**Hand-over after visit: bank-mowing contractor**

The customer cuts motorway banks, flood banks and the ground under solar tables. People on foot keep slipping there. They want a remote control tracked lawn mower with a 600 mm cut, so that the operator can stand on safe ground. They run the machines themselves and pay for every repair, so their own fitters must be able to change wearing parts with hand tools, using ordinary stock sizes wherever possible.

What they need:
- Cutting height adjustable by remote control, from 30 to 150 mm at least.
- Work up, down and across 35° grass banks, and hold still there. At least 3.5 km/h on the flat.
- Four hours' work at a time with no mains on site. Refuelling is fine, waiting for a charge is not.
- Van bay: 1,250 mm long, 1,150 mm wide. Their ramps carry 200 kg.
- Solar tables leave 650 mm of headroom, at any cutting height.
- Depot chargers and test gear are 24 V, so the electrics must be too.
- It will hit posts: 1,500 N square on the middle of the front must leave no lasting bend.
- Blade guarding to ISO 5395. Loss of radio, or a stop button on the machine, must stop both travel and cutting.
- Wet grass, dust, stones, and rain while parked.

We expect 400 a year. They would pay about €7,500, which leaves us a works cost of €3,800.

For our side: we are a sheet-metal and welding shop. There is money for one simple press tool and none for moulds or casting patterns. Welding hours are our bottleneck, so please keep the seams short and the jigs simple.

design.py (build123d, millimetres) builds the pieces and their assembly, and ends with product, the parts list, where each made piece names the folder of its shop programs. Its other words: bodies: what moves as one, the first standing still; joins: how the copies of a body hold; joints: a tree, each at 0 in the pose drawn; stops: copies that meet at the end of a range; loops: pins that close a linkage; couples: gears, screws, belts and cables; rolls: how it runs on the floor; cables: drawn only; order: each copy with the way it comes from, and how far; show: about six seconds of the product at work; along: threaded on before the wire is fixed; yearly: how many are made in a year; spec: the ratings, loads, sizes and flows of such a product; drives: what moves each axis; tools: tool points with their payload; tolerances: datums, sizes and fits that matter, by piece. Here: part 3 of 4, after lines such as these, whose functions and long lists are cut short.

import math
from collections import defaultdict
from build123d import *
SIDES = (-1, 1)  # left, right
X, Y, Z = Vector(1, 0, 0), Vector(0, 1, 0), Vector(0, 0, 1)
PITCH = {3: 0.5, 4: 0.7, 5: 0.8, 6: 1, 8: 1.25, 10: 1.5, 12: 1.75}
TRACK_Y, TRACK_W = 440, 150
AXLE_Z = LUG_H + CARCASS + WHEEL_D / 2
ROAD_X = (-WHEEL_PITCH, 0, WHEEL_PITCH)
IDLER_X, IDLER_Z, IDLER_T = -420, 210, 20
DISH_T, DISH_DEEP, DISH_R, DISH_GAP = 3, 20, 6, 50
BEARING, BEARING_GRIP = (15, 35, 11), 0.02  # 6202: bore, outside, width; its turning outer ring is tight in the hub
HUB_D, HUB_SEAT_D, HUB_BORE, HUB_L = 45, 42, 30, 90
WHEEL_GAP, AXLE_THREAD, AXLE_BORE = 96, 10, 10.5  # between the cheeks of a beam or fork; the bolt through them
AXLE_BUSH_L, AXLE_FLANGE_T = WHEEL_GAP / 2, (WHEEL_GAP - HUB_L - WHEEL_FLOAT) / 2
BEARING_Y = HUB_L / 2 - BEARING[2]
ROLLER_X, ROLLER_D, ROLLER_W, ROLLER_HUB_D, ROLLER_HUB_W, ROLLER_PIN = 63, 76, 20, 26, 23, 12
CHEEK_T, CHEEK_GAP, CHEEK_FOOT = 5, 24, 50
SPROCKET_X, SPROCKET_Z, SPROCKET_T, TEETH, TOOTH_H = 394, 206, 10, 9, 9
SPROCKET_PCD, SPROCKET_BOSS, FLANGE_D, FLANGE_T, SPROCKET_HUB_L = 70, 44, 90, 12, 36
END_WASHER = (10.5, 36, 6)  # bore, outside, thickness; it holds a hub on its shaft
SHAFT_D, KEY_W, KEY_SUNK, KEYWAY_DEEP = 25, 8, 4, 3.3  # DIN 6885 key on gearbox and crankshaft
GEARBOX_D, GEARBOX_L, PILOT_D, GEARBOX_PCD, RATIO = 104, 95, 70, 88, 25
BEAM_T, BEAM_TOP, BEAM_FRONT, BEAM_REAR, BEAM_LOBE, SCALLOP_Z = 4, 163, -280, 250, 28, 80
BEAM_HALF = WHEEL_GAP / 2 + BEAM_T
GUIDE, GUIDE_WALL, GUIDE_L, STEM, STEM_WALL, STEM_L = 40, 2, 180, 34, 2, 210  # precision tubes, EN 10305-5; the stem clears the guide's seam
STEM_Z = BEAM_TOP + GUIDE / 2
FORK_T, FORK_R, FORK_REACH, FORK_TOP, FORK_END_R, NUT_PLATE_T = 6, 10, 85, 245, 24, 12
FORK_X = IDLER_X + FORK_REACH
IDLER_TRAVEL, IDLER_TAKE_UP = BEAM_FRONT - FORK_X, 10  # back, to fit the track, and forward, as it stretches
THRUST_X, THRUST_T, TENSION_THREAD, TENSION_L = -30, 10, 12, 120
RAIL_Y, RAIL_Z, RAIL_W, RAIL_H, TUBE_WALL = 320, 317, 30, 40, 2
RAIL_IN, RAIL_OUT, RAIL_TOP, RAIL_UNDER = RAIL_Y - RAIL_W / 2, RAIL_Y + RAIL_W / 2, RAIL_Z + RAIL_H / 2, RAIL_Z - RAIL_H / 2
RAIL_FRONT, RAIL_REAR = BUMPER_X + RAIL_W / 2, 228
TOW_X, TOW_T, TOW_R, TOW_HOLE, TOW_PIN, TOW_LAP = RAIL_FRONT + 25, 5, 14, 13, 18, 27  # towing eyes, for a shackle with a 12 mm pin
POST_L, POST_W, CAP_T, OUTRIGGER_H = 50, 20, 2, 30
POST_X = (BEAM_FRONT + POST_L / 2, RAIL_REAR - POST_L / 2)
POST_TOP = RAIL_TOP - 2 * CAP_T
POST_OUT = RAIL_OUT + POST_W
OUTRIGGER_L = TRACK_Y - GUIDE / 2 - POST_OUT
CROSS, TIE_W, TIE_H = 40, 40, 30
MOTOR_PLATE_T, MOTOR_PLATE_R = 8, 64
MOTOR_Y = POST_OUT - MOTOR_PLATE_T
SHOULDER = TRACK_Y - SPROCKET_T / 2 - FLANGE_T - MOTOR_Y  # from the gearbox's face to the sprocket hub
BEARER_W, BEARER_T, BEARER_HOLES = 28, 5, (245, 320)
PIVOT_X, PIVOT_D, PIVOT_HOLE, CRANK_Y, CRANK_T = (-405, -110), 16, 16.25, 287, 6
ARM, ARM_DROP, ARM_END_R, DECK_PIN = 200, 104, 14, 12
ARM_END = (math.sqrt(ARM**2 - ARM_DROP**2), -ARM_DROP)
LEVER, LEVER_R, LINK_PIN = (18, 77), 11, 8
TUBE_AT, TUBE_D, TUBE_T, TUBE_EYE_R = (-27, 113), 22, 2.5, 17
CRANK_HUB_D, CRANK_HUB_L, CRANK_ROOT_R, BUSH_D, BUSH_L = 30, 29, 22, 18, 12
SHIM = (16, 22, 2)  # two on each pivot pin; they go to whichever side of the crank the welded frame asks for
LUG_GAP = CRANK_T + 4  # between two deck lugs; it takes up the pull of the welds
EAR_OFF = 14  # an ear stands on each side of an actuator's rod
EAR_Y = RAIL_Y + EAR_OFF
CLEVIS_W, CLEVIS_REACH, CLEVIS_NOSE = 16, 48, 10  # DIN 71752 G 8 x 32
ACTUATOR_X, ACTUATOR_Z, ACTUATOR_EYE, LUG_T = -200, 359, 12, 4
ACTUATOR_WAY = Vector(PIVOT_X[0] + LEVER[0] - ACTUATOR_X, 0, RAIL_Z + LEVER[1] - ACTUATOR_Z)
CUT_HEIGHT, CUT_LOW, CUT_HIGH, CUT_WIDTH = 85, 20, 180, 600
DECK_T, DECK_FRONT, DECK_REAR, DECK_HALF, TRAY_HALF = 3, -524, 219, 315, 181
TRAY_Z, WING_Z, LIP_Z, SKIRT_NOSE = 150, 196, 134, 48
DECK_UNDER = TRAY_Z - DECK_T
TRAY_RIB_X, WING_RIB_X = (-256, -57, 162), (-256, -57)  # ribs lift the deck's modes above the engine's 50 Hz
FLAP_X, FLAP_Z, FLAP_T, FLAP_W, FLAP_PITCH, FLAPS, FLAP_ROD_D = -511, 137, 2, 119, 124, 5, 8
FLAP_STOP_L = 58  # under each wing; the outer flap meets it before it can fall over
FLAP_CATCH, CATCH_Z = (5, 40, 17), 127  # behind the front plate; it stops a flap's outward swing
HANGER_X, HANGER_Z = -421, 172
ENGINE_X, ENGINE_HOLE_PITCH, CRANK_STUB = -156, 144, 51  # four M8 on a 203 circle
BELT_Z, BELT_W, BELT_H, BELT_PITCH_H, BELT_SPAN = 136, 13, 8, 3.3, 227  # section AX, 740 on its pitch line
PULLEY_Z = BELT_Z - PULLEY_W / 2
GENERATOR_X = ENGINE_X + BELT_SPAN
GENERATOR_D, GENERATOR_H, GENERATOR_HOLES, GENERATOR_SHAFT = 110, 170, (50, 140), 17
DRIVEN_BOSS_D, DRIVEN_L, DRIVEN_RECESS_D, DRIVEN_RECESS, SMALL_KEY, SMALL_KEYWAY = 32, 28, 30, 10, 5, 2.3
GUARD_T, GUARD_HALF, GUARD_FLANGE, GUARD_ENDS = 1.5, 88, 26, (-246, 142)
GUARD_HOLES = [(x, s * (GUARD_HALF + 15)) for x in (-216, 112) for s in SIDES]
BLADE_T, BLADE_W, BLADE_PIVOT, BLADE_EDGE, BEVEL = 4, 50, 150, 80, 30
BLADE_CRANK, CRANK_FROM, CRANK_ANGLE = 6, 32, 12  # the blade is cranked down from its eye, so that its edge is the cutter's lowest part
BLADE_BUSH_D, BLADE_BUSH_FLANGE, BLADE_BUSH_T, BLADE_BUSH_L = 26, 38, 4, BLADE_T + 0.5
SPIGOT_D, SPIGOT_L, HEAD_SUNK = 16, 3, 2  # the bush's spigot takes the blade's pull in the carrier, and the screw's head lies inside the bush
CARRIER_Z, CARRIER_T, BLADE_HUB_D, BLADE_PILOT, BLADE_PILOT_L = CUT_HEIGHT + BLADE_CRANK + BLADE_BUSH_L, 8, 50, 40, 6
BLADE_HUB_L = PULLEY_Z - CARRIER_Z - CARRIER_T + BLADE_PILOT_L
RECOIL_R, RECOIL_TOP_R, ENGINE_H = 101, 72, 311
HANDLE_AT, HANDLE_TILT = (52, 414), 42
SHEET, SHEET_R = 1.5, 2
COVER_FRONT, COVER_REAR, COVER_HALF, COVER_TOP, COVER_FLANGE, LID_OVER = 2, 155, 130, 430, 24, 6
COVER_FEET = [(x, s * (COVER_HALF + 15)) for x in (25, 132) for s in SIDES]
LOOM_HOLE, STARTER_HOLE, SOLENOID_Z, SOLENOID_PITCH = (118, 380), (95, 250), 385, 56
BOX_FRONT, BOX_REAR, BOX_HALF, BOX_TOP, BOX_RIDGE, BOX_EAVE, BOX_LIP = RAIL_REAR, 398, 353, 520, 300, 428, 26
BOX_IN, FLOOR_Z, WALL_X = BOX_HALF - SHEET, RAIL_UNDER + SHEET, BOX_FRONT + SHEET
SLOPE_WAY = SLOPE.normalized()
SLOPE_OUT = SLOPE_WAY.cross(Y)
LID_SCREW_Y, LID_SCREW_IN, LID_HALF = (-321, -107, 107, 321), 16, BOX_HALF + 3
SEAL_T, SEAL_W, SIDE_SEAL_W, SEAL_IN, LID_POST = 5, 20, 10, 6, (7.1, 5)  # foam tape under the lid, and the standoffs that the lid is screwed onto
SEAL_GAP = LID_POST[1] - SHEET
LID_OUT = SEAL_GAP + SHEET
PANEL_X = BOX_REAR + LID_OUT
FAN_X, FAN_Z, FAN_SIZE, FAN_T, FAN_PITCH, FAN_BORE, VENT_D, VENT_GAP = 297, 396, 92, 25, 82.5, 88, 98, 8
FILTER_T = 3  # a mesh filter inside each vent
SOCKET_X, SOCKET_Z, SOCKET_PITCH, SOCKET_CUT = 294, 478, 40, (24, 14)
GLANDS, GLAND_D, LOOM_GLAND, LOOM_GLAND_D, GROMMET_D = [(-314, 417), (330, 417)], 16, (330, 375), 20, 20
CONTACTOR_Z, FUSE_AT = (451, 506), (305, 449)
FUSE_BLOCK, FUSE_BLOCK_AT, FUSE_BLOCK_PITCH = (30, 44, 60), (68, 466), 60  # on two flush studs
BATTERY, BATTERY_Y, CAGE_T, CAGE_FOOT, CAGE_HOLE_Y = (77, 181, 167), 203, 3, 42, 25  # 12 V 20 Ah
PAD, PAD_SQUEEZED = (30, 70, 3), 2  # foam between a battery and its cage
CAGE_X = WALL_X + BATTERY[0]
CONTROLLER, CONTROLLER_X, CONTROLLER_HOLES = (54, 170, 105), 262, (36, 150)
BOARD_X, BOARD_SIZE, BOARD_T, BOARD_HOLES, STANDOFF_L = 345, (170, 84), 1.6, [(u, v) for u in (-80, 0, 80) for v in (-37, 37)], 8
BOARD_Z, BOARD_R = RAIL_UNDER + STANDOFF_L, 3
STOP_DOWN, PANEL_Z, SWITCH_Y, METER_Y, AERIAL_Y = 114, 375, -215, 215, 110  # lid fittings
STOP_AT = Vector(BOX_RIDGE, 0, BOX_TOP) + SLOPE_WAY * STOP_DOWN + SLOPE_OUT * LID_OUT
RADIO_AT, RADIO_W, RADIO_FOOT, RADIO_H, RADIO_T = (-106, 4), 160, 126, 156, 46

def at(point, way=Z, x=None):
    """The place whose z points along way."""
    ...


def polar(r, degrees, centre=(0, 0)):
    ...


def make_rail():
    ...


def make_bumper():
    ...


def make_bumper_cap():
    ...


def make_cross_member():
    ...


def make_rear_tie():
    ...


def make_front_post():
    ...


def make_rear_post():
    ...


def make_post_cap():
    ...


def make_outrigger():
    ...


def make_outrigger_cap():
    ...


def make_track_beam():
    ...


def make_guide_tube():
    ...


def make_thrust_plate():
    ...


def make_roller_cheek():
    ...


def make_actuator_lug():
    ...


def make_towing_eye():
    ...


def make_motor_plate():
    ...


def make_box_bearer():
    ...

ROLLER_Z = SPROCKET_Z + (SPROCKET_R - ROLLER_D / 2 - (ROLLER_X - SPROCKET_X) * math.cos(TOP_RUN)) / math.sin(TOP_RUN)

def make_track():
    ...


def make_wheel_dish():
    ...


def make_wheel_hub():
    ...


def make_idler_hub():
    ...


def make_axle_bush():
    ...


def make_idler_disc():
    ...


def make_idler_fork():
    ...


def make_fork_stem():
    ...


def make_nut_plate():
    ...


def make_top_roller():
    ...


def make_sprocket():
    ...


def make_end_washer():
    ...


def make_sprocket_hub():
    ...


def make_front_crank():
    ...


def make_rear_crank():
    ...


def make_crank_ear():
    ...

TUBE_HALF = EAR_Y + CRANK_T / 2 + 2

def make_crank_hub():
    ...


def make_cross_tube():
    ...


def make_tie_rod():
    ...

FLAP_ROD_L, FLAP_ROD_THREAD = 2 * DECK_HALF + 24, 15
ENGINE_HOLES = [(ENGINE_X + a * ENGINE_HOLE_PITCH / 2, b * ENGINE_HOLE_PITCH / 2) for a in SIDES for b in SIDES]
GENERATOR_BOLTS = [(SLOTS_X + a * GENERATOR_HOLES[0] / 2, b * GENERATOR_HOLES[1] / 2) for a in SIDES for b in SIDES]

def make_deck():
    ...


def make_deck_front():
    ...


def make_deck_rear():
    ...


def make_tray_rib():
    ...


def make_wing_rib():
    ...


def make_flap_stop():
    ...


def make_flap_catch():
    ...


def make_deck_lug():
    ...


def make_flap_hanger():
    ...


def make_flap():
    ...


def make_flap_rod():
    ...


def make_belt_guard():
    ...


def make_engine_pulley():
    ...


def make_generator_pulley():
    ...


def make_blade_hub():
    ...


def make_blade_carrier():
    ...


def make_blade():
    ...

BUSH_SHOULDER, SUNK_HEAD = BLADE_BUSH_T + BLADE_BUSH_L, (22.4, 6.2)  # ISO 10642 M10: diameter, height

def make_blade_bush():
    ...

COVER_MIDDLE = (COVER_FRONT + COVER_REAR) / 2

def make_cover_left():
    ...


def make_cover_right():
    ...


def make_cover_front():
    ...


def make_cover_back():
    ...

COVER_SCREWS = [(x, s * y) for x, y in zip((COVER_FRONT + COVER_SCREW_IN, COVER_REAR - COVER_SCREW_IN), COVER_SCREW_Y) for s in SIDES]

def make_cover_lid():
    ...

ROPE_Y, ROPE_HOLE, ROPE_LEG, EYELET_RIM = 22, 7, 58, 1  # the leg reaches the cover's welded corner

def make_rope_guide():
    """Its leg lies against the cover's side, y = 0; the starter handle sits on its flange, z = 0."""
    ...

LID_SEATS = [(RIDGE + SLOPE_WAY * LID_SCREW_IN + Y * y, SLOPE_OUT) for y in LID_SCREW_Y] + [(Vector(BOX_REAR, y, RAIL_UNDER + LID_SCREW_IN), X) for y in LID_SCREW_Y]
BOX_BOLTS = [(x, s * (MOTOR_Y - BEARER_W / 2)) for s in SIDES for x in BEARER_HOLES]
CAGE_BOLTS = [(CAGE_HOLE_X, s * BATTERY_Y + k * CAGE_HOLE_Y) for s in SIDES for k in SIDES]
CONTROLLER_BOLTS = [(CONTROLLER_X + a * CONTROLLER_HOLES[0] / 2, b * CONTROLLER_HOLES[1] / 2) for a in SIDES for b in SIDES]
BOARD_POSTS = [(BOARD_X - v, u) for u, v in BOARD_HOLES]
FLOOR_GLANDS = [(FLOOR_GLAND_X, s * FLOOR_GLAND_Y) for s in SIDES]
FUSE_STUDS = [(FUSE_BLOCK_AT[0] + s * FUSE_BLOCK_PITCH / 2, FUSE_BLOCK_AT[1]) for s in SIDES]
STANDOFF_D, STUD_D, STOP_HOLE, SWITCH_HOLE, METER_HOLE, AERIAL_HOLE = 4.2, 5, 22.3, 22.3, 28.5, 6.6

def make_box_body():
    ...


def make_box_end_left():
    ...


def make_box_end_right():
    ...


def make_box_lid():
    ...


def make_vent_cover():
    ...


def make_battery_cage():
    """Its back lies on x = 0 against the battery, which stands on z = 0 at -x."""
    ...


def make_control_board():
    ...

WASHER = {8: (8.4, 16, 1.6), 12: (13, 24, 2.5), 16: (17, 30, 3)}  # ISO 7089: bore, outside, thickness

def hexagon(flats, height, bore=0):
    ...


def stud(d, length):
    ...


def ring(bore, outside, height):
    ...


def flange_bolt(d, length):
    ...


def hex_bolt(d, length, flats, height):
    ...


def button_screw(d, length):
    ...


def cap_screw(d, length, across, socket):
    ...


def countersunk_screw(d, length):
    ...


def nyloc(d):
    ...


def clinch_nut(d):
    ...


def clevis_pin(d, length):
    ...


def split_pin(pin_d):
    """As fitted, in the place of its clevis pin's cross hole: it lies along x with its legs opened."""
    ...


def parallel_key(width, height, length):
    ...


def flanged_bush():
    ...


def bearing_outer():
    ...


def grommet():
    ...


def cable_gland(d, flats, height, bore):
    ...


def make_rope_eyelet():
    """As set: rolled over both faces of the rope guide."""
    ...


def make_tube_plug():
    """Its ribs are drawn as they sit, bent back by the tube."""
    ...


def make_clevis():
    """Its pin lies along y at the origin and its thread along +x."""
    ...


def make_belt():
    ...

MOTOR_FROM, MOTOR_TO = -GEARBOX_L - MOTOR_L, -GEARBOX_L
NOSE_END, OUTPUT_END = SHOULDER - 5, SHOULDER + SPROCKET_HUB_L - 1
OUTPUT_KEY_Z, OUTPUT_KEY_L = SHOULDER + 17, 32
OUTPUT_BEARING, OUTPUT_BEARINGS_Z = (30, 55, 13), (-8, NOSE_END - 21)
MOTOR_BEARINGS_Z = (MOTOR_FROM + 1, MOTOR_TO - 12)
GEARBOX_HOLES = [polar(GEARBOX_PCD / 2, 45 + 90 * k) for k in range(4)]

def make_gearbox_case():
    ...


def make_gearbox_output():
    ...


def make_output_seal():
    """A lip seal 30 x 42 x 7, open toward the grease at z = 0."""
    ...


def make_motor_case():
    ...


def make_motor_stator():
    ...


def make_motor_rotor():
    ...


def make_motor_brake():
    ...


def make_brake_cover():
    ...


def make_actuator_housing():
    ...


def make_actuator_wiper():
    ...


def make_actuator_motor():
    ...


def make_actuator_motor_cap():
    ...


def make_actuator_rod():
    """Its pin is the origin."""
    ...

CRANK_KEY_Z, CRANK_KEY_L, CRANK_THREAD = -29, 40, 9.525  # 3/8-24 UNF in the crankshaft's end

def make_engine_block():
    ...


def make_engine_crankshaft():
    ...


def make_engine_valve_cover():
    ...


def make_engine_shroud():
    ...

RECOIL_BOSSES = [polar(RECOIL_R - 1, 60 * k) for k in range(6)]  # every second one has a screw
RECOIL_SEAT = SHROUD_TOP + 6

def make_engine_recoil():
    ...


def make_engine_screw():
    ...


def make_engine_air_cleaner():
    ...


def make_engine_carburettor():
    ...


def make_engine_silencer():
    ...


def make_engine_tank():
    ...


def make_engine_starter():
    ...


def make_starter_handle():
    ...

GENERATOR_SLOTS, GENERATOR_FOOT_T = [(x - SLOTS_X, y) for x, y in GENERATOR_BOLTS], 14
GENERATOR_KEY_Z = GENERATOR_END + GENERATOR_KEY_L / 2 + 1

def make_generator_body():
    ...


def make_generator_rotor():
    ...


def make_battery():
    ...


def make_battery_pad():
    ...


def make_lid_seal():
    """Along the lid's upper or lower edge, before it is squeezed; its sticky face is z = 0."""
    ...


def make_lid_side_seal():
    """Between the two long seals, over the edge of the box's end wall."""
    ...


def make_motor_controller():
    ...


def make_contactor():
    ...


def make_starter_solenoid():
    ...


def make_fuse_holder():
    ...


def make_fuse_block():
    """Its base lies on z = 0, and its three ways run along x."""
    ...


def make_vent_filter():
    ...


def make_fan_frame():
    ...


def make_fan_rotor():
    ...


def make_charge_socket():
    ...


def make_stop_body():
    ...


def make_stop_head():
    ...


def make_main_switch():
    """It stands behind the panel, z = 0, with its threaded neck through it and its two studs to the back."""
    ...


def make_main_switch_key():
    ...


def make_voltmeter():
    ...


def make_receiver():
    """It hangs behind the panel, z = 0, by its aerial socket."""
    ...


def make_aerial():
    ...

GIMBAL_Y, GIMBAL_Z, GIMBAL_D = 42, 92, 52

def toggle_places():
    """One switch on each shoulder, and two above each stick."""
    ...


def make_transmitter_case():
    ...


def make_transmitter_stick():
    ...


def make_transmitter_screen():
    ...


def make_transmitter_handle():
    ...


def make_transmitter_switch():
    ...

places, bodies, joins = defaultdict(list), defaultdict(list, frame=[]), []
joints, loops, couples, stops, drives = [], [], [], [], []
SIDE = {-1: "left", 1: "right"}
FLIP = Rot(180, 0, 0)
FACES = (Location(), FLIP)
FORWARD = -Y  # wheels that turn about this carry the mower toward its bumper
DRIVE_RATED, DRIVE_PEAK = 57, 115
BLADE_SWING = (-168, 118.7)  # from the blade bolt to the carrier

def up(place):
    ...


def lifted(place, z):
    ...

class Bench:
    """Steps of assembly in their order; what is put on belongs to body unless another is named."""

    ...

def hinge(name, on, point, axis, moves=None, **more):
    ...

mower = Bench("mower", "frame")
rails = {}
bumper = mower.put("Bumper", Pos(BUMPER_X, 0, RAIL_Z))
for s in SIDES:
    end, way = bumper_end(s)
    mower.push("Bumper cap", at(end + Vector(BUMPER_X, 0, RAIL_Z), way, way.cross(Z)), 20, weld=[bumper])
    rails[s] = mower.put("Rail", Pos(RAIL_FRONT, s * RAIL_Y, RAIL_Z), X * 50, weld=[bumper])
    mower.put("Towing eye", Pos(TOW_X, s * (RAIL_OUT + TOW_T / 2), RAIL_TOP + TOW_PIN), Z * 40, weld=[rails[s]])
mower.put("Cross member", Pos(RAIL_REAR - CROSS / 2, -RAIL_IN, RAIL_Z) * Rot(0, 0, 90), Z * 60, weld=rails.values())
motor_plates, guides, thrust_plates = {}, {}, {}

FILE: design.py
for s in SIDES:
    out = Y * s
    posts = [mower.put(piece, Pos(x, s * (RAIL_OUT + POST_W / 2), BEAM_TOP) * Rot(0, -90, 0), out * 40, weld=[rails[s]]) for piece, x in zip(("Front post", "Rear post"), POST_X)]
    for post, x in zip(posts, POST_X):
        mower.push("Post cap", Pos(x, s * (RAIL_OUT + POST_W / 2), POST_TOP), 40, weld=[post])
    outriggers = [mower.put("Outrigger", Pos(x, s * POST_OUT, BEAM_TOP + OUTRIGGER_H / 2) * Rot(0, 0, 90 * s), out * 40, weld=[post]) for post, x in zip(posts, POST_X)]
    mower.push("Outrigger cap", at((POST_X[1], s * (POST_OUT + OUTRIGGER_L), BEAM_TOP + OUTRIGGER_H / 2), out, X), 20, weld=outriggers[1:])
    beam = mower.put("Track beam", Pos(0, s * TRACK_Y, 0), Z * -40, weld=outriggers)
    guides[s] = mower.put("Guide tube", Pos(BEAM_FRONT, s * TRACK_Y, STEM_Z), Z * 60, weld=[beam, outriggers[0]])
    thrust_plates[s] = mower.put("Thrust plate", Pos(THRUST_X, s * TRACK_Y, STEM_Z), Z * 60, weld=[beam])
    for k in SIDES:
        mower.put("Roller cheek", Pos(ROLLER_X, s * TRACK_Y + k * (CHEEK_GAP + CHEEK_T) / 2, ROLLER_Z), Z * 40, weld=[beam])
        mower.put("Actuator lug", Pos(ACTUATOR_X, s * RAIL_Y + k * (ACTUATOR_EYE + 1 + LUG_T) / 2, ACTUATOR_Z), Z * 40, weld=[rails[s]])
    motor_plates[s] = mower.put("Motor plate", Pos(SPROCKET_X, s * (MOTOR_Y + MOTOR_PLATE_T / 2), SPROCKET_Z), X * 40, weld=posts[1:])
tie = mower.put("Rear tie", Pos(BOX_REAR - TIE_W / 2, -MOTOR_Y, RAIL_UNDER - TIE_H / 2) * Rot(0, 0, 90), Z * 60, weld=motor_plates.values())
mower.put("Towing eye", at((BOX_REAR + TOW_PIN, 0, RAIL_UNDER - TIE_H - TOW_T / 2), X, Y), Z * -40, weld=[tie])
for s in SIDES:
    mower.put("Box bearer", Pos(RAIL_REAR, s * (MOTOR_Y - BEARER_W / 2), RAIL_UNDER), Z * 60, weld=[motor_plates[s], tie])

# The control box
box = Bench("control box", "frame")
box_body = box.put("Box body", Location())
for point, out in LID_SEATS:
    box.put("Lid standoff", at(point - out * SHEET, out), out * -8, press=[box_body])
for x, y in BOX_BOLTS:
    box.push("Clinch nut M6", Pos(x, y, FLOOR_Z), 8, press=[box_body])
for x, y in CAGE_BOLTS:
    box.push("Clinch nut M5", Pos(x, y, RAIL_UNDER) * FLIP, 8, press=[box_body])
for x, y in BOARD_POSTS:
    box.put("Standoff", Pos(x, y, RAIL_UNDER), Z * -12, press=[box_body])
for y, z in FUSE_STUDS:
    box.put("Stud M5x15", at((BOX_FRONT, y, z), X), X * -18, press=[box_body])
for s in SIDES:
    box.put(f"Box end {SIDE[s]}", Pos(0, s * (BOX_HALF - SHEET / 2), 0), Y * s * 20, weld=[box_body])
for y, z in GLANDS:
    box.push("Gland", at((BOX_FRONT, y, z), -X), 20)
    box.push("Gland nut", at((WALL_X, y, z), X), 10)
box.push("Loom gland", at((BOX_FRONT, *LOOM_GLAND), -X), 20)
box.push("Loom gland nut", at((WALL_X, *LOOM_GLAND), X), 10)
for x, y in FLOOR_GLANDS:
    box.push("Loom gland", Pos(x, y, FLOOR_Z), 40, X * 120)
    box.push("Loom gland nut", Pos(x, y, RAIL_UNDER) * FLIP, 10)
for s in SIDES:
    box.push("Vent filter", at((FAN_X, s * BOX_IN, FAN_Z), Y * -s, X), 40)
fan_place = at((FAN_X, FILTER_T - BOX_IN, FAN_Z), Y, X)
box.unit([("Fan frame", fan_place), ("Fan rotor", fan_place)], Y * 40)
for s in SIDES:
    wall = at((FAN_X, s * BOX_HALF, FAN_Z), Y * s, X)
    corners = [wall * Pos(a * FAN_PITCH / 2, b * FAN_PITCH / 2) for a in SIDES for b in SIDES]
    for corner in corners:
        box.push("Vent spacer", corner, 10)
    box.push("Vent cover", lifted(wall, VENT_GAP), 10)
    length, behind = (45, FILTER_T + FAN_T) if s < 0 else (20, FILTER_T)  # the left screws hold the fan too
    for corner in corners:
        box.push(f"Screw M4x{length}", lifted(corner, VENT_GAP + SHEET), length + 5)
        box.push("Lock nut M4", lifted(corner, -SHEET - behind) * FLIP, 12)
socket = at((SOCKET_X, -BOX_HALF, SOCKET_Z), -Y, X)
box.push("Charge socket", socket, 30)
for s in SIDES:
    box.push("Screw M4x12", socket * Pos(s * SOCKET_PITCH / 2, 0, 2), 16)
    box.push("Lock nut M4", socket * Pos(s * SOCKET_PITCH / 2, 0, -SHEET) * FLIP, 24, X * 120)
box.push("Contactor", at((WALL_X, 0, sum(CONTACTOR_Z) / 2), X, Z), 10, Z * -40, X * 200)
box.push("Fuse holder", at((WALL_X, *FUSE_AT), X, Z), 20)
for y, z in [(0, z) for z in CONTACTOR_Z] + [FUSE_AT]:
    box.push("Screw M5x10", at((BOX_FRONT, y, z), -X), 14)
box.put("Motor controller", Pos(CONTROLLER_X, 0, FLOOR_Z), Z * 30, X * 200)
for x, y in CONTROLLER_BOLTS:
    box.push("Screw M5x10", Pos(x, y, RAIL_UNDER) * FLIP, 14)
box.push("Fuse block", at((WALL_X, *FUSE_BLOCK_AT), X, Z), 20)
for y, z in FUSE_STUDS:
    box.push("Lock nut M5", at((WALL_X + 3, y, z), X), 40)
BOARD_PLACE = Pos(BOARD_X, 0, BOARD_Z) * Rot(0, 0, 90)
box.put("Control board", BOARD_PLACE, Z * 60, X * 120)
for x, y in BOARD_POSTS:
    box.push("Screw M3x6", Pos(x, y, BOARD_Z + BOARD_T), 40, X * 120)
mower.take(box, Z * 60)
for x, y in BOX_BOLTS:
    mower.push("Bolt M6x12", Pos(x, y, RAIL_UNDER - BEARER_T) * FLIP, 20)


# Running gear
def wheel(name, s, centre, carrier, idler=False):
    """A wheel on its bearings and bushes; it gives the bench, its place with z outward, and the piece that the track runs on."""
    place, bench = at(centre, Y * s, X), Bench(name, name)
    hub = bench.put("Idler hub" if idler else "Wheel hub", place)
    if idler:
        rim = bench.push("Idler disc", place, HUB_L, weld=[hub])
    else:
        rim = [bench.push("Wheel dish", lifted(place * face, DISH_GAP / 2), 30, weld=[hub]) for face in FACES][0]
    for face in FACES:
        seat = lifted(place * face, BEARING_Y)
        outer, inner = bench.unit([("Bearing outer ring", seat), ("Bearing inner ring", seat, carrier)], up(seat) * 20)
        joins.append([outer, hub, "press"])
    for face in FACES:
        bench.push("Axle bush", place * face, AXLE_BUSH_L + 5, body=carrier)
    hinge(name, carrier, centre, FORWARD)
    return bench, place, rim


for s, side in SIDE.items():
    out, y = Y * s, s * TRACK_Y
    fork, slide, screw, sprocket_name = (f"{side} {what}" for what in ("fork", "idler slide", "tension screw", "sprocket"))
    rims = {}
    for k, x in enumerate(ROAD_X, 1):
        name = f"{side} road wheel {k}"
        bench, place, rims[name] = wheel(name, s, (x, y, AXLE_Z), "frame")
        mower.take(bench, Z * -100)
        mower.push("Bolt M10x120", lifted(place, BEAM_HALF), 125)
        mower.push("Lock nut M10", lifted(place * FLIP, BEAM_HALF), 22)

    forked = Bench(fork, fork)
    yoke = forked.put("Idler fork", Pos(IDLER_X, y, IDLER_Z))
    stem = forked.put("Fork stem", Pos(FORK_X, y, STEM_Z), X * 20, weld=[yoke])
    nut_plate = forked.push("Nut plate", at((FORK_X + STEM_L, y, STEM_Z), X, Y), 20, weld=[stem])
    joints.append({"name": slide, "type": "slide", "on": "frame", "moves": fork, "at": [BEAM_FRONT, y, STEM_Z], "axis": list(X), "range": [-IDLER_TAKE_UP, IDLER_TRAVEL]})
    bench, place, rims[f"{side} idler"] = wheel(f"{side} idler", s, (IDLER_X, y, IDLER_Z), fork, idler=True)
    forked.take(bench, X * -100)
    for face in FACES:
        forked.push("Axle washer", lifted(place * face, WHEEL_GAP / 2 + FORK_T), 10)
    forked.push("Bolt M10x130", lifted(place, WHEEL_GAP / 2 + FORK_T + 1.5), 135)
    forked.push("Lock nut M10", lifted(place * FLIP, WHEEL_GAP / 2 + FORK_T + 1.5), 25)
    # The bolt is drawn free to turn; once the track is tight, its two thin nuts are drawn up against the thrust plate and lock it
    bolt = at((THRUST_X + THRUST_T + 0.2, y, STEM_Z), X, Y)
    mower.push("Washer M12", bolt, 12, body=screw)
    tensioner = mower.push("Tension bolt", lifted(bolt, WASHER[12][2]), TENSION_L + 5, body=screw)
    mower.push("Washer M12", at((THRUST_X, y, STEM_Z), -X, Y), TENSION_L, body=screw)
    for k in range(2):
        mower.push("Thin nut M12", at((THRUST_X - WASHER[12][2] - 6 * k, y, STEM_Z), -X, Y), TENSION_L, body=screw)
    mower.take(forked, X * -(STEM_L + 20))
    hinge(screw, "frame", (THRUST_X, y, STEM_Z), -X, range=[360 * travel / PITCH[TENSION_THREAD] for travel in (-IDLER_TAKE_UP, IDLER_TRAVEL)])
    couples.append({"follows": slide, "drive": screw, "ratio": PITCH[TENSION_THREAD] / 360, "between": [nut_plate, tensioner]})
    stops.append({"joint": slide, "at": IDLER_TRAVEL, "between": [yoke, guides[s]]})

    mower.put("Top roller", at((ROLLER_X, y, ROLLER_Z), Y, X), Z * 70, body=f"{side} top roller")
    mower.pin(ROLLER_PIN, 45, at((ROLLER_X, y + s * (CHEEK_GAP / 2 + CHEEK_T), ROLLER_Z), out, X), CHEEK_GAP + 2 * CHEEK_T)
    hinge(f"{side} top roller", "frame", (ROLLER_X, y, ROLLER_Z), FORWARD)

    face = (SPROCKET_X, s * MOTOR_Y, SPROCKET_Z)
    case, shaft = at(face, out, Z - X), at(face, out, X)
    gearbox, output, _, stator, rotor, *_ = mower.unit(
        [("Gearbox case", case), ("Gearbox output", shaft, sprocket_name), ("Motor case", case), ("Motor stator", case), ("Motor rotor", case, f"{side} rotor"),
         ("Motor brake", lifted(case, MOTOR_FROM)), ("Brake cover", lifted(case, MOTOR_FROM)),
         *[("Output bearing", lifted(case, z)) for z in OUTPUT_BEARINGS_Z], *[("Motor bearing", lifted(case, z)) for z in MOTOR_BEARINGS_Z], ("Output seal", lifted(case, NOSE_END - 7))],
        out * -(OUTPUT_END + 4), X * 160)
    for hole in GEARBOX_HOLES:
        mower.push("Cap screw M8x20", case * Pos(*hole, MOTOR_PLATE_T), 25)
    mower.push("Key 8x7x32", shaft * at((SHAFT_D / 2 - KEY_SUNK, 0, OUTPUT_KEY_Z), X, Z), 20, body=sprocket_name)
    mower.push("Sprocket hub", lifted(shaft, SHOULDER), 45, body=sprocket_name)
    sprocket = mower.push("Sprocket", lifted(shaft, SHOULDER + FLANGE_T), 40, body=sprocket_name)
    for k in range(4):
        mower.push("Bolt M8x20", shaft * Pos(*polar(SPROCKET_PCD / 2, 45 + 90 * k), SHOULDER + FLANGE_T + SPROCKET_T), 25, body=sprocket_name)
    mower.push("End washer", lifted(shaft, SHOULDER + SPROCKET_HUB_L), 10, body=sprocket_name)
    mower.push("Bolt M10x25", lifted(shaft, SHOULDER + SPROCKET_HUB_L + END_WASHER[2]), 30, body=sprocket_name)
    track = mower.put("Track", Pos(0, y, 0), in_place="wound")
    hinge(sprocket_name, "frame", face, FORWARD)
    hinge(f"{side} rotor", "frame", face, FORWARD)
    couples.append({"follows": f"{side} rotor", "drive": sprocket_name, "ratio": RATIO, "between": [rotor, output], "unit": True})
    couples.extend({"follows": name, "drive": sprocket_name, "between": [rim, sprocket], "belt": track} for name, rim in rims.items())
    drives.append({"joint": sprocket_name, "by": [stator, rotor], "rated": DRIVE_RATED, "peak": DRIVE_PEAK, "speed": 720, "brake": True})

# The deck with engine, generator and cutter
deck = Bench("deck", "deck")
pan = deck.put("Deck", Location())
nose_plate = deck.put("Deck front", Pos(DECK_FRONT, 0, 0), X * -20, weld=[pan])
deck.put("Deck rear", Pos(DECK_REAR, 0, 0), X * 20, weld=[pan])
for x in TRAY_RIB_X:
    deck.put("Tray rib", Pos(x, 0, TRAY_Z) * Rot(0, 0, 90), Z * 60, weld=[pan])
for s in SIDES:
    under_wing = Pos(0, s * (TRAY_HALF + DECK_HALF) / 2, WING_Z - DECK_T) * FLIP
    deck.put("Flap stop", under_wing * Pos(DECK_FRONT + FLAP_STOP_L / 2, 0), Z * -130, weld=[pan])
    for x in WING_RIB_X:
        deck.put("Wing rib", under_wing * Pos(x, 0) * Rot(0, 0, 90), Z * -130, weld=[pan])
for k in range(FLAPS):  # after the flap stops, which come up past them
    deck.put("Flap catch", Pos(DECK_FRONT, (k - (FLAPS - 1) / 2) * FLAP_PITCH, CATCH_Z), X * 20, weld=[nose_plate])
DECK_PINS = [Vector(x + ARM_END[0], 0, RAIL_Z - ARM_DROP) for x in PIVOT_X]
LUG_OFF = (LUG_GAP + LUG_T) / 2
for point in DECK_PINS:
    for y in [s * CRANK_Y + k * LUG_OFF for s in SIDES for k in SIDES]:
        deck.put("Deck lug", Pos(point + Y * y), Z * 30, weld=[pan])
for x, y in GUARD_HOLES:
    deck.push("Clinch nut M6", Pos(x, y, TRAY_Z), 10, press=[pan])
for x, y in COVER_FEET:
    deck.push("Clinch nut M6", Pos(x, y, DECK_UNDER) * FLIP, 10, press=[pan])
for x, y in GENERATOR_BOLTS:
    deck.push("Clinch nut M8", Pos(x, y, DECK_UNDER) * FLIP, 10, press=[pan])

HANGER_Y = TRAY_HALF + 1.5 * DECK_T
for k in range(FLAPS):
    middle = (FLAP_X, (k - (FLAPS - 1) / 2) * FLAP_PITCH, FLAP_Z)
    deck.put("Flap", Pos(middle), Z * -80, body=f"flap {k + 1}")
    hinge(f"flap {k + 1}", "deck", middle, -Y, slack=True)
for s in SIDES:
    deck.put("Flap hanger", Pos(FLAP_X, s * HANGER_Y, FLAP_Z), Z * -110)
    deck.push("Bolt M8x20", at((HANGER_X, s * TRAY_HALF, HANGER_Z), Y * -s), 25)
    deck.push("Lock nut M8", at((HANGER_X, s * (HANGER_Y + DECK_T / 2), HANGER_Z), Y * s), 20)
    for y in (FLAP_PITCH / 2, DECK_HALF - DECK_T - 2.25):
        deck.put("Flap spacer", at((FLAP_X, s * y - 2, FLAP_Z), Y), Z * -80)
deck.push("Flap rod", at((FLAP_X, 0, FLAP_Z), Y), FLAP_ROD_L)
for s in SIDES:
    deck.push("Lock nut M8", at((FLAP_X, s * DECK_HALF, FLAP_Z), Y * s), 20)

ENGINE, GENERATOR = Pos(ENGINE_X, 0, TRAY_Z), Pos(GENERATOR_X, 0, TRAY_Z)
ENGINE_PARTS = ("Engine block", "Engine valve cover", "Engine shroud", "Engine recoil", "Engine air cleaner", "Engine carburettor", "Engine silencer", "Engine tank", "Engine starter")
deck.unit([*[(piece, ENGINE) for piece in ENGINE_PARTS], ("Engine crankshaft", ENGINE, "cutter"),
           *[("Engine screw", ENGINE * Pos(*boss, RECOIL_SEAT)) for boss in RECOIL_BOSSES[1::2]]], Z * 120)
for x, y in ENGINE_HOLES:
    deck.push("Bolt M8x20", Pos(x, y, DECK_UNDER) * FLIP, 25)
deck.unit([("Generator body", GENERATOR), ("Generator rotor", GENERATOR, "generator")], Z * 320)
for x, y in GENERATOR_BOLTS:
    deck.push("Bolt M8x25", Pos(x, y, TRAY_Z + GENERATOR_FOOT_T), 30)  # reached from above, with the cover's lid off
deck.push("Key 8x7x40", ENGINE * at((SHAFT_D / 2 - KEY_SUNK, 0, CRANK_KEY_Z), X, Z), 20, body="cutter")
deck.put("Engine pulley", Pos(ENGINE_X, 0, PULLEY_Z), Z * -70, body="cutter")
deck.push("Key 5x5x16", GENERATOR * at((GENERATOR_SHAFT / 2 - 3, 0, GENERATOR_KEY_Z), X, Z), 4, Z * -40, body="generator")
deck.put("Generator pulley", Pos(GENERATOR_X, 0, PULLEY_Z), Z * -50, body="generator")
deck.push("Large washer M8", Pos(GENERATOR_X, 0, PULLEY_Z + DRIVEN_RECESS) * FLIP, 30, body="generator")
deck.push("Bolt M8x16", Pos(GENERATOR_X, 0, PULLEY_Z + DRIVEN_RECESS - 2) * FLIP, 30, body="generator")
deck.put("Belt", Pos(ENGINE_X, 0, BELT_Z), in_place="wound")
deck.put("Belt guard", Location(), Z * -80)
for x, y in GUARD_HOLES:
    deck.push("Bolt M6x12", Pos(x, y, DECK_UNDER - GUARD_T) * FLIP, 40)

cutter = Bench("cutter", "cutter")
carrier = cutter.put("Blade carrier", Pos(ENGINE_X, 0, CARRIER_Z))
cutter.put("Blade hub", at((ENGINE_X, 0, PULLEY_Z), -Z, X), Z * 20, weld=[carrier])
blades = {}
for k in (1, 2):
    pivot = Pos(ENGINE_X, 0, CUT_HEIGHT) * Rot(0, 0, 180 * k) * Pos(BLADE_PIVOT, 0)
    blades[f"blade {k}"] = cutter.put("Blade", pivot, Z * -40, body=f"blade {k}")
    bush = lifted(pivot, BLADE_CRANK - BLADE_BUSH_T)
    cutter.put("Blade bush", bush, Z * -25)
    cutter.push("Blade screw", lifted(bush, HEAD_SUNK) * FLIP, 35)
    cutter.push("Blade nut", lifted(bush, BUSH_SHOULDER + CARRIER_T), 20)
    hinge(f"blade {k}", "cutter", pivot.position, Z, range=list(BLADE_SWING), holds_by="load")  # it flies out, and gives way at a stone
deck.take(cutter, Z * -60)
hub_end = Pos(ENGINE_X, 0, PULLEY_Z - BLADE_HUB_L) * FLIP
deck.push("End washer", hub_end, 20, body="cutter")
blade_bolt = deck.push("Blade bolt", lifted(hub_end, END_WASHER[2]), 40, body="cutter")
stops += [{"joint": name, "at": angle, "between": [blade, other]} for name, blade in blades.items() for angle, other in zip(BLADE_SWING, (blade_bolt, carrier))]

cover = Bench("generator cover", "deck")

ends = [cover.put("Cover front", Pos(COVER_FRONT, 0, 0))]
walls = [cover.put(f"Cover {SIDE[s]}", Pos(COVER_MIDDLE, 0, 0), Y * s * 30, weld=ends) for s in SIDES]
ends.append(cover.put("Cover back", Pos(COVER_REAR, 0, 0) * Rot(0, 0, 180), X * 40, weld=walls))
ROPE_GUIDE = Pos(HANDLE_AT[0], COVER_HALF, HANDLE_AT[1]) * Rot(0, HANDLE_TILT, 0)
rope_guide = cover.put("Rope guide", ROPE_GUIDE, Y * 20, weld=walls[1:])
joins.append([cover.push("Rope eyelet", ROPE_GUIDE * Pos(0, ROPE_Y), 10), rope_guide, "stake"])
for k, (x, y) in enumerate(COVER_SCREWS):
    cover.push("Clinch nut M5", Pos(x, y, COVER_TOP - SHEET) * FLIP, 8, press=[ends[k // 2]])
cover.push("Loom gland", at((LOOM_HOLE[0], COVER_HALF, LOOM_HOLE[1]), Y), 20)
cover.push("Loom gland nut", at((LOOM_HOLE[0], COVER_HALF - SHEET, LOOM_HOLE[1]), -Y), 10)
cover.push("Grommet", at((COVER_FRONT, *STARTER_HOLE), -X), 12)
cover.push("Starter solenoid", at((COVER_REAR - SHEET, 0, SOLENOID_Z), -X, Y), 20)
for s in SIDES:
    cover.push("Screw M5x10", at((COVER_REAR, s * SOLENOID_PITCH / 2, SOLENOID_Z), X), 14)
deck.take(cover, Z * 320)
for x, y in COVER_FEET:
    deck.push("Bolt M6x12", Pos(x, y, TRAY_Z + SHEET), 70)
deck.push("Cover lid", Pos(0, 0, COVER_TOP), 60)
for x, y in COVER_SCREWS:
    deck.push("Screw M5x10", Pos(x, y, COVER_TOP + SHEET), 14)
HANDLE = ROPE_GUIDE * Pos(0, ROPE_Y, EYELET_RIM)
deck.push("Starter handle", HANDLE, 30, body="starter handle")
hinge("starter handle", "deck", HANDLE.position, up(HANDLE), slack=True)

hinge("cutter", "deck", ENGINE.position, -Z)
hinge("generator", "deck", GENERATOR.position, -Z)
couples.append({"follows": "generator", "drive": "cutter", "between": ["Generator pulley-1", "Engine pulley-1"], "belt": "Belt-1"})
drives.append({"joint": "cutter", "by": ["Engine block-1", "Engine crankshaft-1"], "rated": 14, "peak": 15, "speed": 18000})

# The lift
PIVOTS = [Vector(x, 0, RAIL_Z) for x in PIVOT_X]
LEVERS = [p + Vector(LEVER[0], 0, LEVER[1]) for p in PIVOTS]
HUB_END = CRANK_HUB_L / 2 + 1


def bell_crank(bench, piece, point, *path, weld=()):
    """A crank plate with its hub and two bushes."""
    plate = bench.put(piece, Pos(point), *path, weld=weld)
    hub = bench.put("Crank hub", lifted(at(point, Y), -CRANK_HUB_L / 2), Y * 40, weld=[plate])
    for face in FACES:
        bench.push("Flanged bush", lifted(at(point, Y) * face, CRANK_HUB_L / 2), 16, press=[hub])


def lift_angle(height):
    """The cranks' turn that sets the blades to this height."""
    return math.degrees(math.asin((height - CUT_HEIGHT - ARM_DROP) / ARM) + math.asin(ARM_DROP / ARM))


def stroke(height):
    lever = (LEVERS[0] - PIVOTS[0]).rotate(Axis.Y, -lift_angle(height))
    return (PIVOTS[0] + lever - Vector(ACTUATOR_X, 0, ACTUATOR_Z)).length - ACTUATOR_WAY.length


front = Bench("front crank", "front crank")
TUBE = at(PIVOTS[0] + Vector(TUBE_AT[0], 0, TUBE_AT[1]), Y)
cross_tube = front.put("Cross tube", TUBE)
for s in SIDES:
    bell_crank(front, "Front crank", PIVOTS[0] + Y * s * CRANK_Y, Y * s * 70, weld=[cross_tube])
    for y in (RAIL_Y - EAR_OFF, EAR_Y):
        front.put("Crank ear", Pos(PIVOTS[0] + Y * s * y), Y * s * 50, weld=[cross_tube])
for face in FACES:
    front.push("Tube plug", lifted(TUBE * face, TUBE_HALF), 16, press=[cross_tube])
mower.take(deck, Z * -400)
mower.take(front, Z * 200)
hinge("lift", "frame", PIVOTS[0], -Y, moves="front crank")
hinge("deck", "front crank", DECK_PINS[0], Y)
for s, side in SIDE.items():
    out = Y * s
    rear, link, housing, ram = (f"{side} {what}" for what in ("rear crank", "tie rod", "actuator", "actuator rod"))
    bench = Bench(rear, rear)
    bell_crank(bench, "Rear crank", PIVOTS[1] + out * CRANK_Y)
    mower.take(bench, Z * 200)
    for pivot, point in zip(PIVOTS, DECK_PINS):
        head = at(pivot + out * RAIL_OUT, out, X)
        mower.push("Washer M16", head, 10)
        mower.put("Shim", at(pivot + out * (CRANK_Y + HUB_END + 0.25), out, X), Z * -40)
        mower.put("Shim", at(pivot + out * (CRANK_Y - HUB_END), -out, X), out * -12)
        mower.pin(PIVOT_D, 80, lifted(head, WASHER[16][2]), RAIL_OUT + WASHER[16][2] - CRANK_Y + HUB_END + SHIM[2])
        mower.pin(DECK_PIN, 30, at(point + out * (CRANK_Y + LUG_OFF + LUG_T / 2), out, X), 2 * LUG_OFF + LUG_T, Z * 40, out * -70, Z * 300, body="deck")

    bench, middle = Bench(link, link), (LEVERS[0] + LEVERS[1]) / 2 + out * CRANK_Y
    bench.put("Tie rod", at(middle, X))
    for lever, way in zip(LEVERS, (X, -X)):
        eye = at(lever + out * CRANK_Y, Z, way)
        bench.put("Thin nut M8", eye * at((CLEVIS_REACH, 0, 0), X), way * -30)
        bench.put("Clevis", eye, way * -20)
    mower.take(bench, Z * 60)
    mower.pin(LINK_PIN, 25, at(LEVERS[1] + out * (CRANK_Y + CLEVIS_W / 2), out, X), CLEVIS_W, body=link)

    tail = Vector(ACTUATOR_X, s * RAIL_Y, ACTUATOR_Z)
    actuator = at(tail, ACTUATOR_WAY, ACTUATOR_WAY.cross(Y))
    body, push_rod, *_ = mower.unit([("Actuator housing", actuator, housing), ("Actuator rod", lifted(actuator, ACTUATOR_WAY.length), ram),
                                     *[(f"Actuator {part}", actuator, housing) for part in ("wiper", "motor", "motor cap")]], Z * 120)
    mower.pin(LINK_PIN, 30, at(tail + out * (ACTUATOR_EYE + 1 + 2 * LUG_T) / 2, out, X), ACTUATOR_EYE + 1 + 2 * LUG_T)
    mower.pin(LINK_PIN, 65, at(LEVERS[0] + out * (EAR_Y + CRANK_T / 2), out, X), EAR_Y + CRANK_T / 2 - CRANK_Y + CLEVIS_W / 2 + 0.2, body="front crank")

    hinge(rear, "frame", PIVOTS[1] + out * CRANK_Y, -Y)
    hinge(link, "front crank", LEVERS[0] + out * CRANK_Y, Y)
    hinge(housing, "frame", tail, Y)
    joints.append({"name": f"{side} lift", "type": "slide", "on": housing, "moves": ram, "at": list(tail), "axis": list(ACTUATOR_WAY.normalized()), "range": [stroke(CUT_LOW), stroke(CUT_HIGH)]})
    for first, second, point, y in ((rear, "deck", DECK_PINS[1], CRANK_Y), (link, rear, LEVERS[1], CRANK_Y), (ram, "front crank", LEVERS[0], RAIL_Y)):
        loops.append({"between": [first, second], "at": list(point + out * y), "axis": list(Y)})
    # Both actuators run from one pair of relays. They have no brake: their lead screws lock themselves
    drives.append({"joint": f"{side} lift", "by": [body, push_rod], "rated": 1500, "peak": 2000, "speed": 6, "brake": True})

# Batteries, lid and transmitter
for s in SIDES:
    mower.put("Battery", Pos(WALL_X, s * BATTERY_Y, FLOOR_Z), Z * 27, X * 200)
    bench, place = Bench(f"{SIDE[s]} battery cage", "frame"), Pos(CAGE_X, s * BATTERY_Y, FLOOR_Z)
    cage = bench.put("Battery cage", place)
    pad = bench.put("Battery pad", place * Pos(-PAD[0] / 2 - 6, 0, BATTERY[2] + PAD_SQUEEZED - PAD[2]), Z * -10)
    joins.append([pad, cage, "glue"])
    mower.take(bench, Z * 27, X * 160)
for x, y in CAGE_BOLTS:
    mower.push("Screw M5x10", Pos(x, y, FLOOR_Z + CAGE_T), 14)
lid = Bench("box lid", "frame")
box_lid = lid.put("Box lid", Location())
seals = [lid.put("Lid seal", at((point.X, 0, point.Z), out, Y.cross(out)) * Pos(0, 0, SEAL_GAP), out * -10) for point, out in (LID_SEATS[0], LID_SEATS[-1])]
seals += [lid.put("Lid side seal", Pos(0, s * (LID_HALF - SIDE_SEAL_W / 2), 0), Y * s * 20) for s in SIDES]
joins += [[seal, box_lid, "glue"] for seal in seals]
STOP, SWITCH, METER, AERIAL = at(STOP_AT, SLOPE_OUT, SLOPE_WAY), *(at((PANEL_X, y, PANEL_Z), X, Z) for y in (SWITCH_Y, METER_Y, AERIAL_Y))
lid.unit([("Stop body", STOP), ("Stop head", STOP)], SLOPE_OUT * 60)
lid.push("Panel nut M22", lifted(STOP, -SHEET) * FLIP, 55)
lid.put("Main switch", SWITCH, X * -30)
lid.push("Panel nut M22", SWITCH, 20)
lid.push("Main switch key", SWITCH, 30)
lid.push("Voltmeter", METER, 45)
lid.push("Panel nut M28", lifted(METER, -SHEET) * FLIP, 40)
lid.put("Receiver", lifted(AERIAL, -SHEET), X * -15)
lid.push("Aerial", AERIAL, 15)
mower.take(lid, (X + SLOPE_OUT) * 60)
for point, out in LID_SEATS:
    mower.push("Screw M5x10", at(point + out * LID_OUT, out), 14)

# The transmitter only stands on the engine, and is taken off before the engine is started
RADIO = Pos(*RADIO_AT, TRAY_Z + ENGINE_H)
radio = mower.unit([("Transmitter case", RADIO, "deck"), ("Transmitter handle", RADIO, "deck"), ("Transmitter screen", RADIO * at((RADIO_T / 2 - 5, 0, 30), X, Z), "deck"),
                    *[("Transmitter stick", RADIO * at((RADIO_T / 2 - 5, s * GIMBAL_Y, GIMBAL_Z), X), "deck") for s in SIDES],
                    *[("Transmitter switch", RADIO * place, "deck") for place in toggle_places()]], Z * 60)
joins.append([radio[0], "Engine recoil-1", "rests"])


def copies(piece, part):
    return [place * part for place in places[piece]]


if __name__ == "__main__":
    assembly = Compound(children=[
        *copies("Bumper", make_bumper()),  # Bumper
        *copies("Bumper cap", make_bumper_cap()),  # Bumper cap
        *copies("Rail", make_rail()),  # Rail
        *copies("Cross member", make_cross_member()),  # Cross member
        *copies("Front post", make_front_post()),  # Front post
        *copies("Rear post", make_rear_post()),  # Rear post
        *copies("Post cap", make_post_cap()),  # Post cap
        *copies("Outrigger", make_outrigger()),  # Outrigger
        *copies("Outrigger cap", make_outrigger_cap()),  # Outrigger cap
        *copies("Track beam", make_track_beam()),  # Track beam
        *copies("Guide tube", make_guide_tube()),  # Guide tube
        *copies("Thrust plate", make_thrust_plate()),  # Thrust plate
        *copies("Roller cheek", make_roller_cheek()),  # Roller cheek
        *copies("Actuator lug", make_actuator_lug()),  # Actuator lug
        *copies("Motor plate", make_motor_plate()),  # Motor plate
        *copies("Rear tie", make_rear_tie()),  # Rear tie
        *copies("Towing eye", make_towing_eye()),  # Towing eye
        *copies("Box bearer", make_box_bearer()),  # Box bearer
        *copies("Box body", make_box_body()),  # Box body
        *copies("Lid standoff", ring(5, *LID_POST)),  # Lid standoff
        *copies("Clinch nut M6", clinch_nut(6)),  # Clinch nut M6
        *copies("Clinch nut M5", clinch_nut(5)),  # Clinch nut M5
        *copies("Standoff", ring(3, STANDOFF_D, STANDOFF_L)),  # Standoff
        *copies("Stud M5x15", stud(5, 15)),  # Stud M5x15
        *copies("Box end left", make_box_end_left()),  # Box end left
        *copies("Box end right", make_box_end_right()),  # Box end right
        *copies("Gland", cable_gland(GLAND_D, 19, 25, 10.4)),  # Gland
        *copies("Gland nut", hexagon(19, 2.8, GLAND_D)),  # Gland nut
        *copies("Loom gland", cable_gland(LOOM_GLAND_D, 25, 27, 13.4)),  # Loom gland
        *copies("Loom gland nut", hexagon(26, 6, LOOM_GLAND_D)),  # Loom gland nut
        *copies("Vent filter", make_vent_filter()),  # Vent filter
        *copies("Fan frame", make_fan_frame()),  # Fan frame
        *copies("Fan rotor", make_fan_rotor()),  # Fan rotor
        *copies("Vent spacer", ring(4.3, 8, VENT_GAP)),  # Vent spacer
        *copies("Vent cover", make_vent_cover()),  # Vent cover
        *copies("Screw M4x45", button_screw(4, 45)),  # Screw M4x45
        *copies("Lock nut M4", nyloc(4)),  # Lock nut M4
        *copies("Screw M4x20", button_screw(4, 20)),  # Screw M4x20
        *copies("Charge socket", make_charge_socket()),  # Charge socket
        *copies("Screw M4x12", button_screw(4, 12)),  # Screw M4x12
        *copies("Contactor", make_contactor()),  # Contactor
        *copies("Fuse holder", make_fuse_holder()),  # Fuse holder
        *copies("Screw M5x10", button_screw(5, 10)),  # Screw M5x10
        *copies("Motor controller", make_motor_controller()),  # Motor controller
        *copies("Fuse block", make_fuse_block()),  # Fuse block
        *copies("Lock nut M5", nyloc(5)),  # Lock nut M5
        *copies("Control board", make_control_board()),  # Control board
        *copies("Screw M3x6", button_screw(3, 6)),  # Screw M3x6
        *copies("Bolt M6x12", flange_bolt(6, 12)),  # Bolt M6x12
        *copies("Wheel hub", make_wheel_hub()),  # Wheel hub
        *copies("Wheel dish", make_wheel_dish()),  # Wheel dish
        *copies("Bearing outer ring", bearing_outer()),  # Bearing outer ring
        *copies("Bearing inner ring", ring(BEARING[0], 21.4, BEARING[2])),  # Bearing inner ring
        *copies("Axle bush", make_axle_bush()),  # Axle bush
        *copies("Bolt M10x120", flange_bolt(10, 120)),  # Bolt M10x120
        *copies("Lock nut M10", nyloc(10)),  # Lock nut M10
        *copies("Idler fork", make_idler_fork()),  # Idler fork
        *copies("Fork stem", make_fork_stem()),  # Fork stem
        *copies("Nut plate", make_nut_plate()),  # Nut plate
        *copies("Idler hub", make_idler_hub()),  # Idler hub
        *copies("Idler disc", make_idler_disc()),  # Idler disc
        *copies("Axle washer", ring(10.5, 40, 1.5)),  # Axle washer
        *copies("Bolt M10x130", flange_bolt(10, 130)),  # Bolt M10x130
        *copies("Washer M12", ring(*WASHER[12])),  # Washer M12
        *copies("Tension bolt", hex_bolt(TENSION_THREAD, TENSION_L, 18, 7.5)),  # Tension bolt
        *copies("Thin nut M12", hexagon(18, 6, 12)),  # Thin nut M12
        *copies("Top roller", make_top_roller()),  # Top roller
        *copies("Pin 12x45", clevis_pin(12, 45)),  # Pin 12x45
        *copies("Split pin for 12", split_pin(12)),  # Split pin for 12
        *copies("Gearbox case", make_gearbox_case()),  # Gearbox case
        *copies("Gearbox output", make_gearbox_output()),  # Gearbox output
        *copies("Motor case", make_motor_case()),  # Motor case
        *copies("Motor stator", make_motor_stator()),  # Motor stator
        *copies("Motor rotor", make_motor_rotor()),  # Motor rotor
        *copies("Motor brake", make_motor_brake()),  # Motor brake
        *copies("Brake cover", make_brake_cover()),  # Brake cover
        *copies("Output bearing", ring(OUTPUT_BEARING[0] + 0.1, *OUTPUT_BEARING[1:])),  # Output bearing
        *copies("Motor bearing", ring(*BEARING)),  # Motor bearing
        *copies("Output seal", make_output_seal()),  # Output seal
        *copies("Cap screw M8x20", cap_screw(8, 20, 13, 6)),  # Cap screw M8x20
        *copies("Key 8x7x32", parallel_key(8, 7, 32)),  # Key 8x7x32
        *copies("Sprocket hub", make_sprocket_hub()),  # Sprocket hub
        *copies("Sprocket", make_sprocket()),  # Sprocket
        *copies("Bolt M8x20", flange_bolt(8, 20)),  # Bolt M8x20
        *copies("End washer", make_end_washer()),  # End washer
        *copies("Bolt M10x25", flange_bolt(10, 25)),  # Bolt M10x25
        *copies("Track", make_track()),  # Track
        *copies("Deck", make_deck()),  # Deck
        *copies("Deck front", make_deck_front()),  # Deck front
        *copies("Deck rear", make_deck_rear()),  # Deck rear
        *copies("Tray rib", make_tray_rib()),  # Tray rib
        *copies("Flap stop", make_flap_stop()),  # Flap stop
        *copies("Flap catch", make_flap_catch()),  # Flap catch
        *copies("Wing rib", make_wing_rib()),  # Wing rib
        *copies("Deck lug", make_deck_lug()),  # Deck lug
        *copies("Clinch nut M8", clinch_nut(8)),  # Clinch nut M8
        *copies("Flap", make_flap()),  # Flap
        *copies("Flap hanger", make_flap_hanger()),  # Flap hanger
        *copies("Lock nut M8", nyloc(8)),  # Lock nut M8
        *copies("Flap spacer", ring(8.4, 13, 4)),  # Flap spacer
        *copies("Flap rod", make_flap_rod()),  # Flap rod
        *copies("Engine block", make_engine_block()),  # Engine block
        *copies("Engine valve cover", make_engine_valve_cover()),  # Engine valve cover
        *copies("Engine shroud", make_engine_shroud()),  # Engine shroud
        *copies("Engine recoil", make_engine_recoil()),  # Engine recoil
        *copies("Engine air cleaner", make_engine_air_cleaner()),  # Engine air cleaner
        *copies("Engine carburettor", make_engine_carburettor()),  # Engine carburettor
        *copies("Engine silencer", make_engine_silencer()),  # Engine silencer
        *copies("Engine tank", make_engine_tank()),  # Engine tank
        *copies("Engine starter", make_engine_starter()),  # Engine starter
        *copies("Engine crankshaft", make_engine_crankshaft()),  # Engine crankshaft
        *copies("Engine screw", make_engine_screw()),  # Engine screw
        *copies("Generator body", make_generator_body()),  # Generator body
        *copies("Generator rotor", make_generator_rotor()),  # Generator rotor
        *copies("Bolt M8x25", flange_bolt(8, 25)),  # Bolt M8x25
        *copies("Bolt M8x16", flange_bolt(8, 16)),  # Bolt M8x16
        *copies("Key 8x7x40", parallel_key(8, 7, 40)),  # Key 8x7x40
        *copies("Engine pulley", make_engine_pulley()),  # Engine pulley
        *copies("Key 5x5x16", parallel_key(5, 5, 16)),  # Key 5x5x16
        *copies("Generator pulley", make_generator_pulley()),  # Generator pulley
        *copies("Large washer M8", ring(8.4, 24, 2)),  # Large washer M8
        *copies("Belt", make_belt()),  # Belt
        *copies("Belt guard", make_belt_guard()),  # Belt guard
        *copies("Blade carrier", make_blade_carrier()),  # Blade carrier
        *copies("Blade hub", make_blade_hub()),  # Blade hub
        *copies("Blade", make_blade()),  # Blade
        *copies("Blade bush", make_blade_bush()),  # Blade bush
        *copies("Blade screw", countersunk_screw(10, 25)),  # Blade screw
        *copies("Blade nut", hexagon(16, 9, 10)),  # Blade nut
        *copies("Blade bolt", hex_bolt(CRANK_THREAD, 31.75, 14.3, 6)),  # Blade bolt
        *copies("Cover front", make_cover_front()),  # Cover front
        *copies("Cover left", make_cover_left()),  # Cover left
        *copies("Cover right", make_cover_right()),  # Cover right
        *copies("Cover back", make_cover_back()),  # Cover back
        *copies("Rope guide", make_rope_guide()),  # Rope guide
        *copies("Rope eyelet", make_rope_eyelet()),  # Rope eyelet
        *copies("Grommet", grommet()),  # Grommet
        *copies("Starter solenoid", make_starter_solenoid()),  # Starter solenoid
        *copies("Cover lid", make_cover_lid()),  # Cover lid
        *copies("Starter handle", make_starter_handle()),  # Starter handle
        *copies("Cross tube", make_cross_tube()),  # Cross tube
        *copies("Front crank", make_front_crank()),  # Front crank
        *copies("Crank hub", make_crank_hub()),  # Crank hub
        *copies("Flanged bush", flanged_bush()),  # Flanged bush
        *copies("Crank ear", make_crank_ear()),  # Crank ear
        *copies("Tube plug", make_tube_plug()),  # Tube plug
        *copies("Rear crank", make_rear_crank()),  # Rear crank
        *copies("Washer M16", ring(*WASHER[16])),  # Washer M16
        *copies("Shim", ring(*SHIM)),  # Shim
        *copies("Pin 16x80", clevis_pin(16, 80)),  # Pin 16x80
        *copies("Split pin for 16", split_pin(16)),  # Split pin for 16
        *copies("Pin 12x30", clevis_pin(12, 30)),  # Pin 12x30
        *copies("Tie rod", make_tie_rod()),  # Tie rod
        *copies("Thin nut M8", hexagon(13, 4, 8)),  # Thin nut M8
        *copies("Clevis", make_clevis()),  # Clevis
        *copies("Pin 8x25", clevis_pin(8, 25)),  # Pin 8x25
        *copies("Washer M8", ring(*WASHER[8])),  # Washer M8
        *copies("Split pin for 8", split_pin(8)),  # Split pin for 8
        *copies("Actuator housing", make_actuator_housing()),  # Actuator housing
        *copies("Actuator rod", make_actuator_rod()),  # Actuator rod
        *copies("Actuator wiper", make_actuator_wiper()),  # Actuator wiper
        *copies("Actuator motor", make_actuator_motor()),  # Actuator motor
        *copies("Actuator motor cap", make_actuator_motor_cap()),  # Actuator motor cap
        *copies("Pin 8x30", clevis_pin(8, 30)),  # Pin 8x30
        *copies("Pin 8x65", clevis_pin(8, 65)),  # Pin 8x65
        *copies("Battery", make_battery()),  # Battery
        *copies("Battery cage", make_battery_cage()),  # Battery cage
        *copies("Battery pad", make_battery_pad()),  # Battery pad
        *copies("Box lid", make_box_lid()),  # Box lid
        *copies("Lid seal", make_lid_seal()),  # Lid seal
        *copies("Lid side seal", make_lid_side_seal()),  # Lid side seal
        *copies("Stop body", make_stop_body()),  # Stop body
        *copies("Stop head", make_stop_head()),  # Stop head
        *copies("Panel nut M22", hexagon(27, 3, 22)),  # Panel nut M22
        *copies("Main switch", make_main_switch()),  # Main switch
        *copies("Main switch key", make_main_switch_key()),  # Main switch key
        *copies("Voltmeter", make_voltmeter()),  # Voltmeter
        *copies("Panel nut M28", hexagon(32, 4, 28)),  # Panel nut M28
        *copies("Receiver", make_receiver()),  # Receiver
        *copies("Aerial", make_aerial()),  # Aerial
        *copies("Transmitter case", make_transmitter_case()),  # Transmitter case
        *copies("Transmitter handle", make_transmitter_handle()),  # Transmitter handle
        *copies("Transmitter screen", make_transmitter_screen()),  # Transmitter screen
        *copies("Transmitter stick", make_transmitter_stick()),  # Transmitter stick
        *copies("Transmitter switch", make_transmitter_switch()),  # Transmitter switch
    ])


def made(material, finish, *names):
    return {name: {"folder": name.lower().replace(" ", "_"), "material": material, "finish": finish} for name in names}


def bought(what, material, finish, grams, *threads, **more):
    return {"bought": what, "material": material, "finish": finish, "grams": grams, **({"threads": list(threads)} if threads else {}), **more}


def thread(d, start, end, male=False, pitch=None, spot=(0, 0)):
    return {"male": male, "d": d, "pitch": pitch or PITCH[d], "from": [*spot, start], "to": [*spot, end]}


def bolt_entry(d, length, grams, finish=None):
    return bought(f"hex flange bolt M{d} x {length}, class 8.8, zinc plated, DIN 6921, with thread lock patch", "steel", finish or ZINC, grams, thread(d, 0, -length, True))


BLACK, ZINC, ALUMINIUM = "#141416 paint", "zinc steel", "aluminium"
YELLOW_ZINC, BLACK_ZINC = "#c2ad78 paint", "blackened steel"  # passivated zinc plate
PLASTIC, DARK_PLASTIC, WHITE_PLASTIC, RUBBER = "black plastic", "#36363b plastic", "#e4e4e2 plastic", "black rubber"
S235, DC01 = "mild steel S235", "steel DC01"
GEARMOTOR = "brushless motor 24 V 800 W 3000 rpm with Hall sensors, 25:1 planetary gearbox and 8 N m spring brake"
ENGINE_UNIT = "vertical shaft petrol engine (four-stroke motor) 224 cc, 14 N m at 3000 rpm, recoil and 24 V electric start, with tank and silencer"
WHEEL_BEARING = "sealed deep groove ball bearing 6202-2RS C3, 15 x 35 x 11"
GENERATOR_UNIT = "generator 28 V 2 kW with rectifier and current-limiting regulator, on a slotted foot"
ACTUATOR = "linear actuator 24 V 3 A, 1500 N, 75 stroke, 6 mm/s, self-locking lead screw, potentiometer, end switches set to 156 and 229 between its pins"
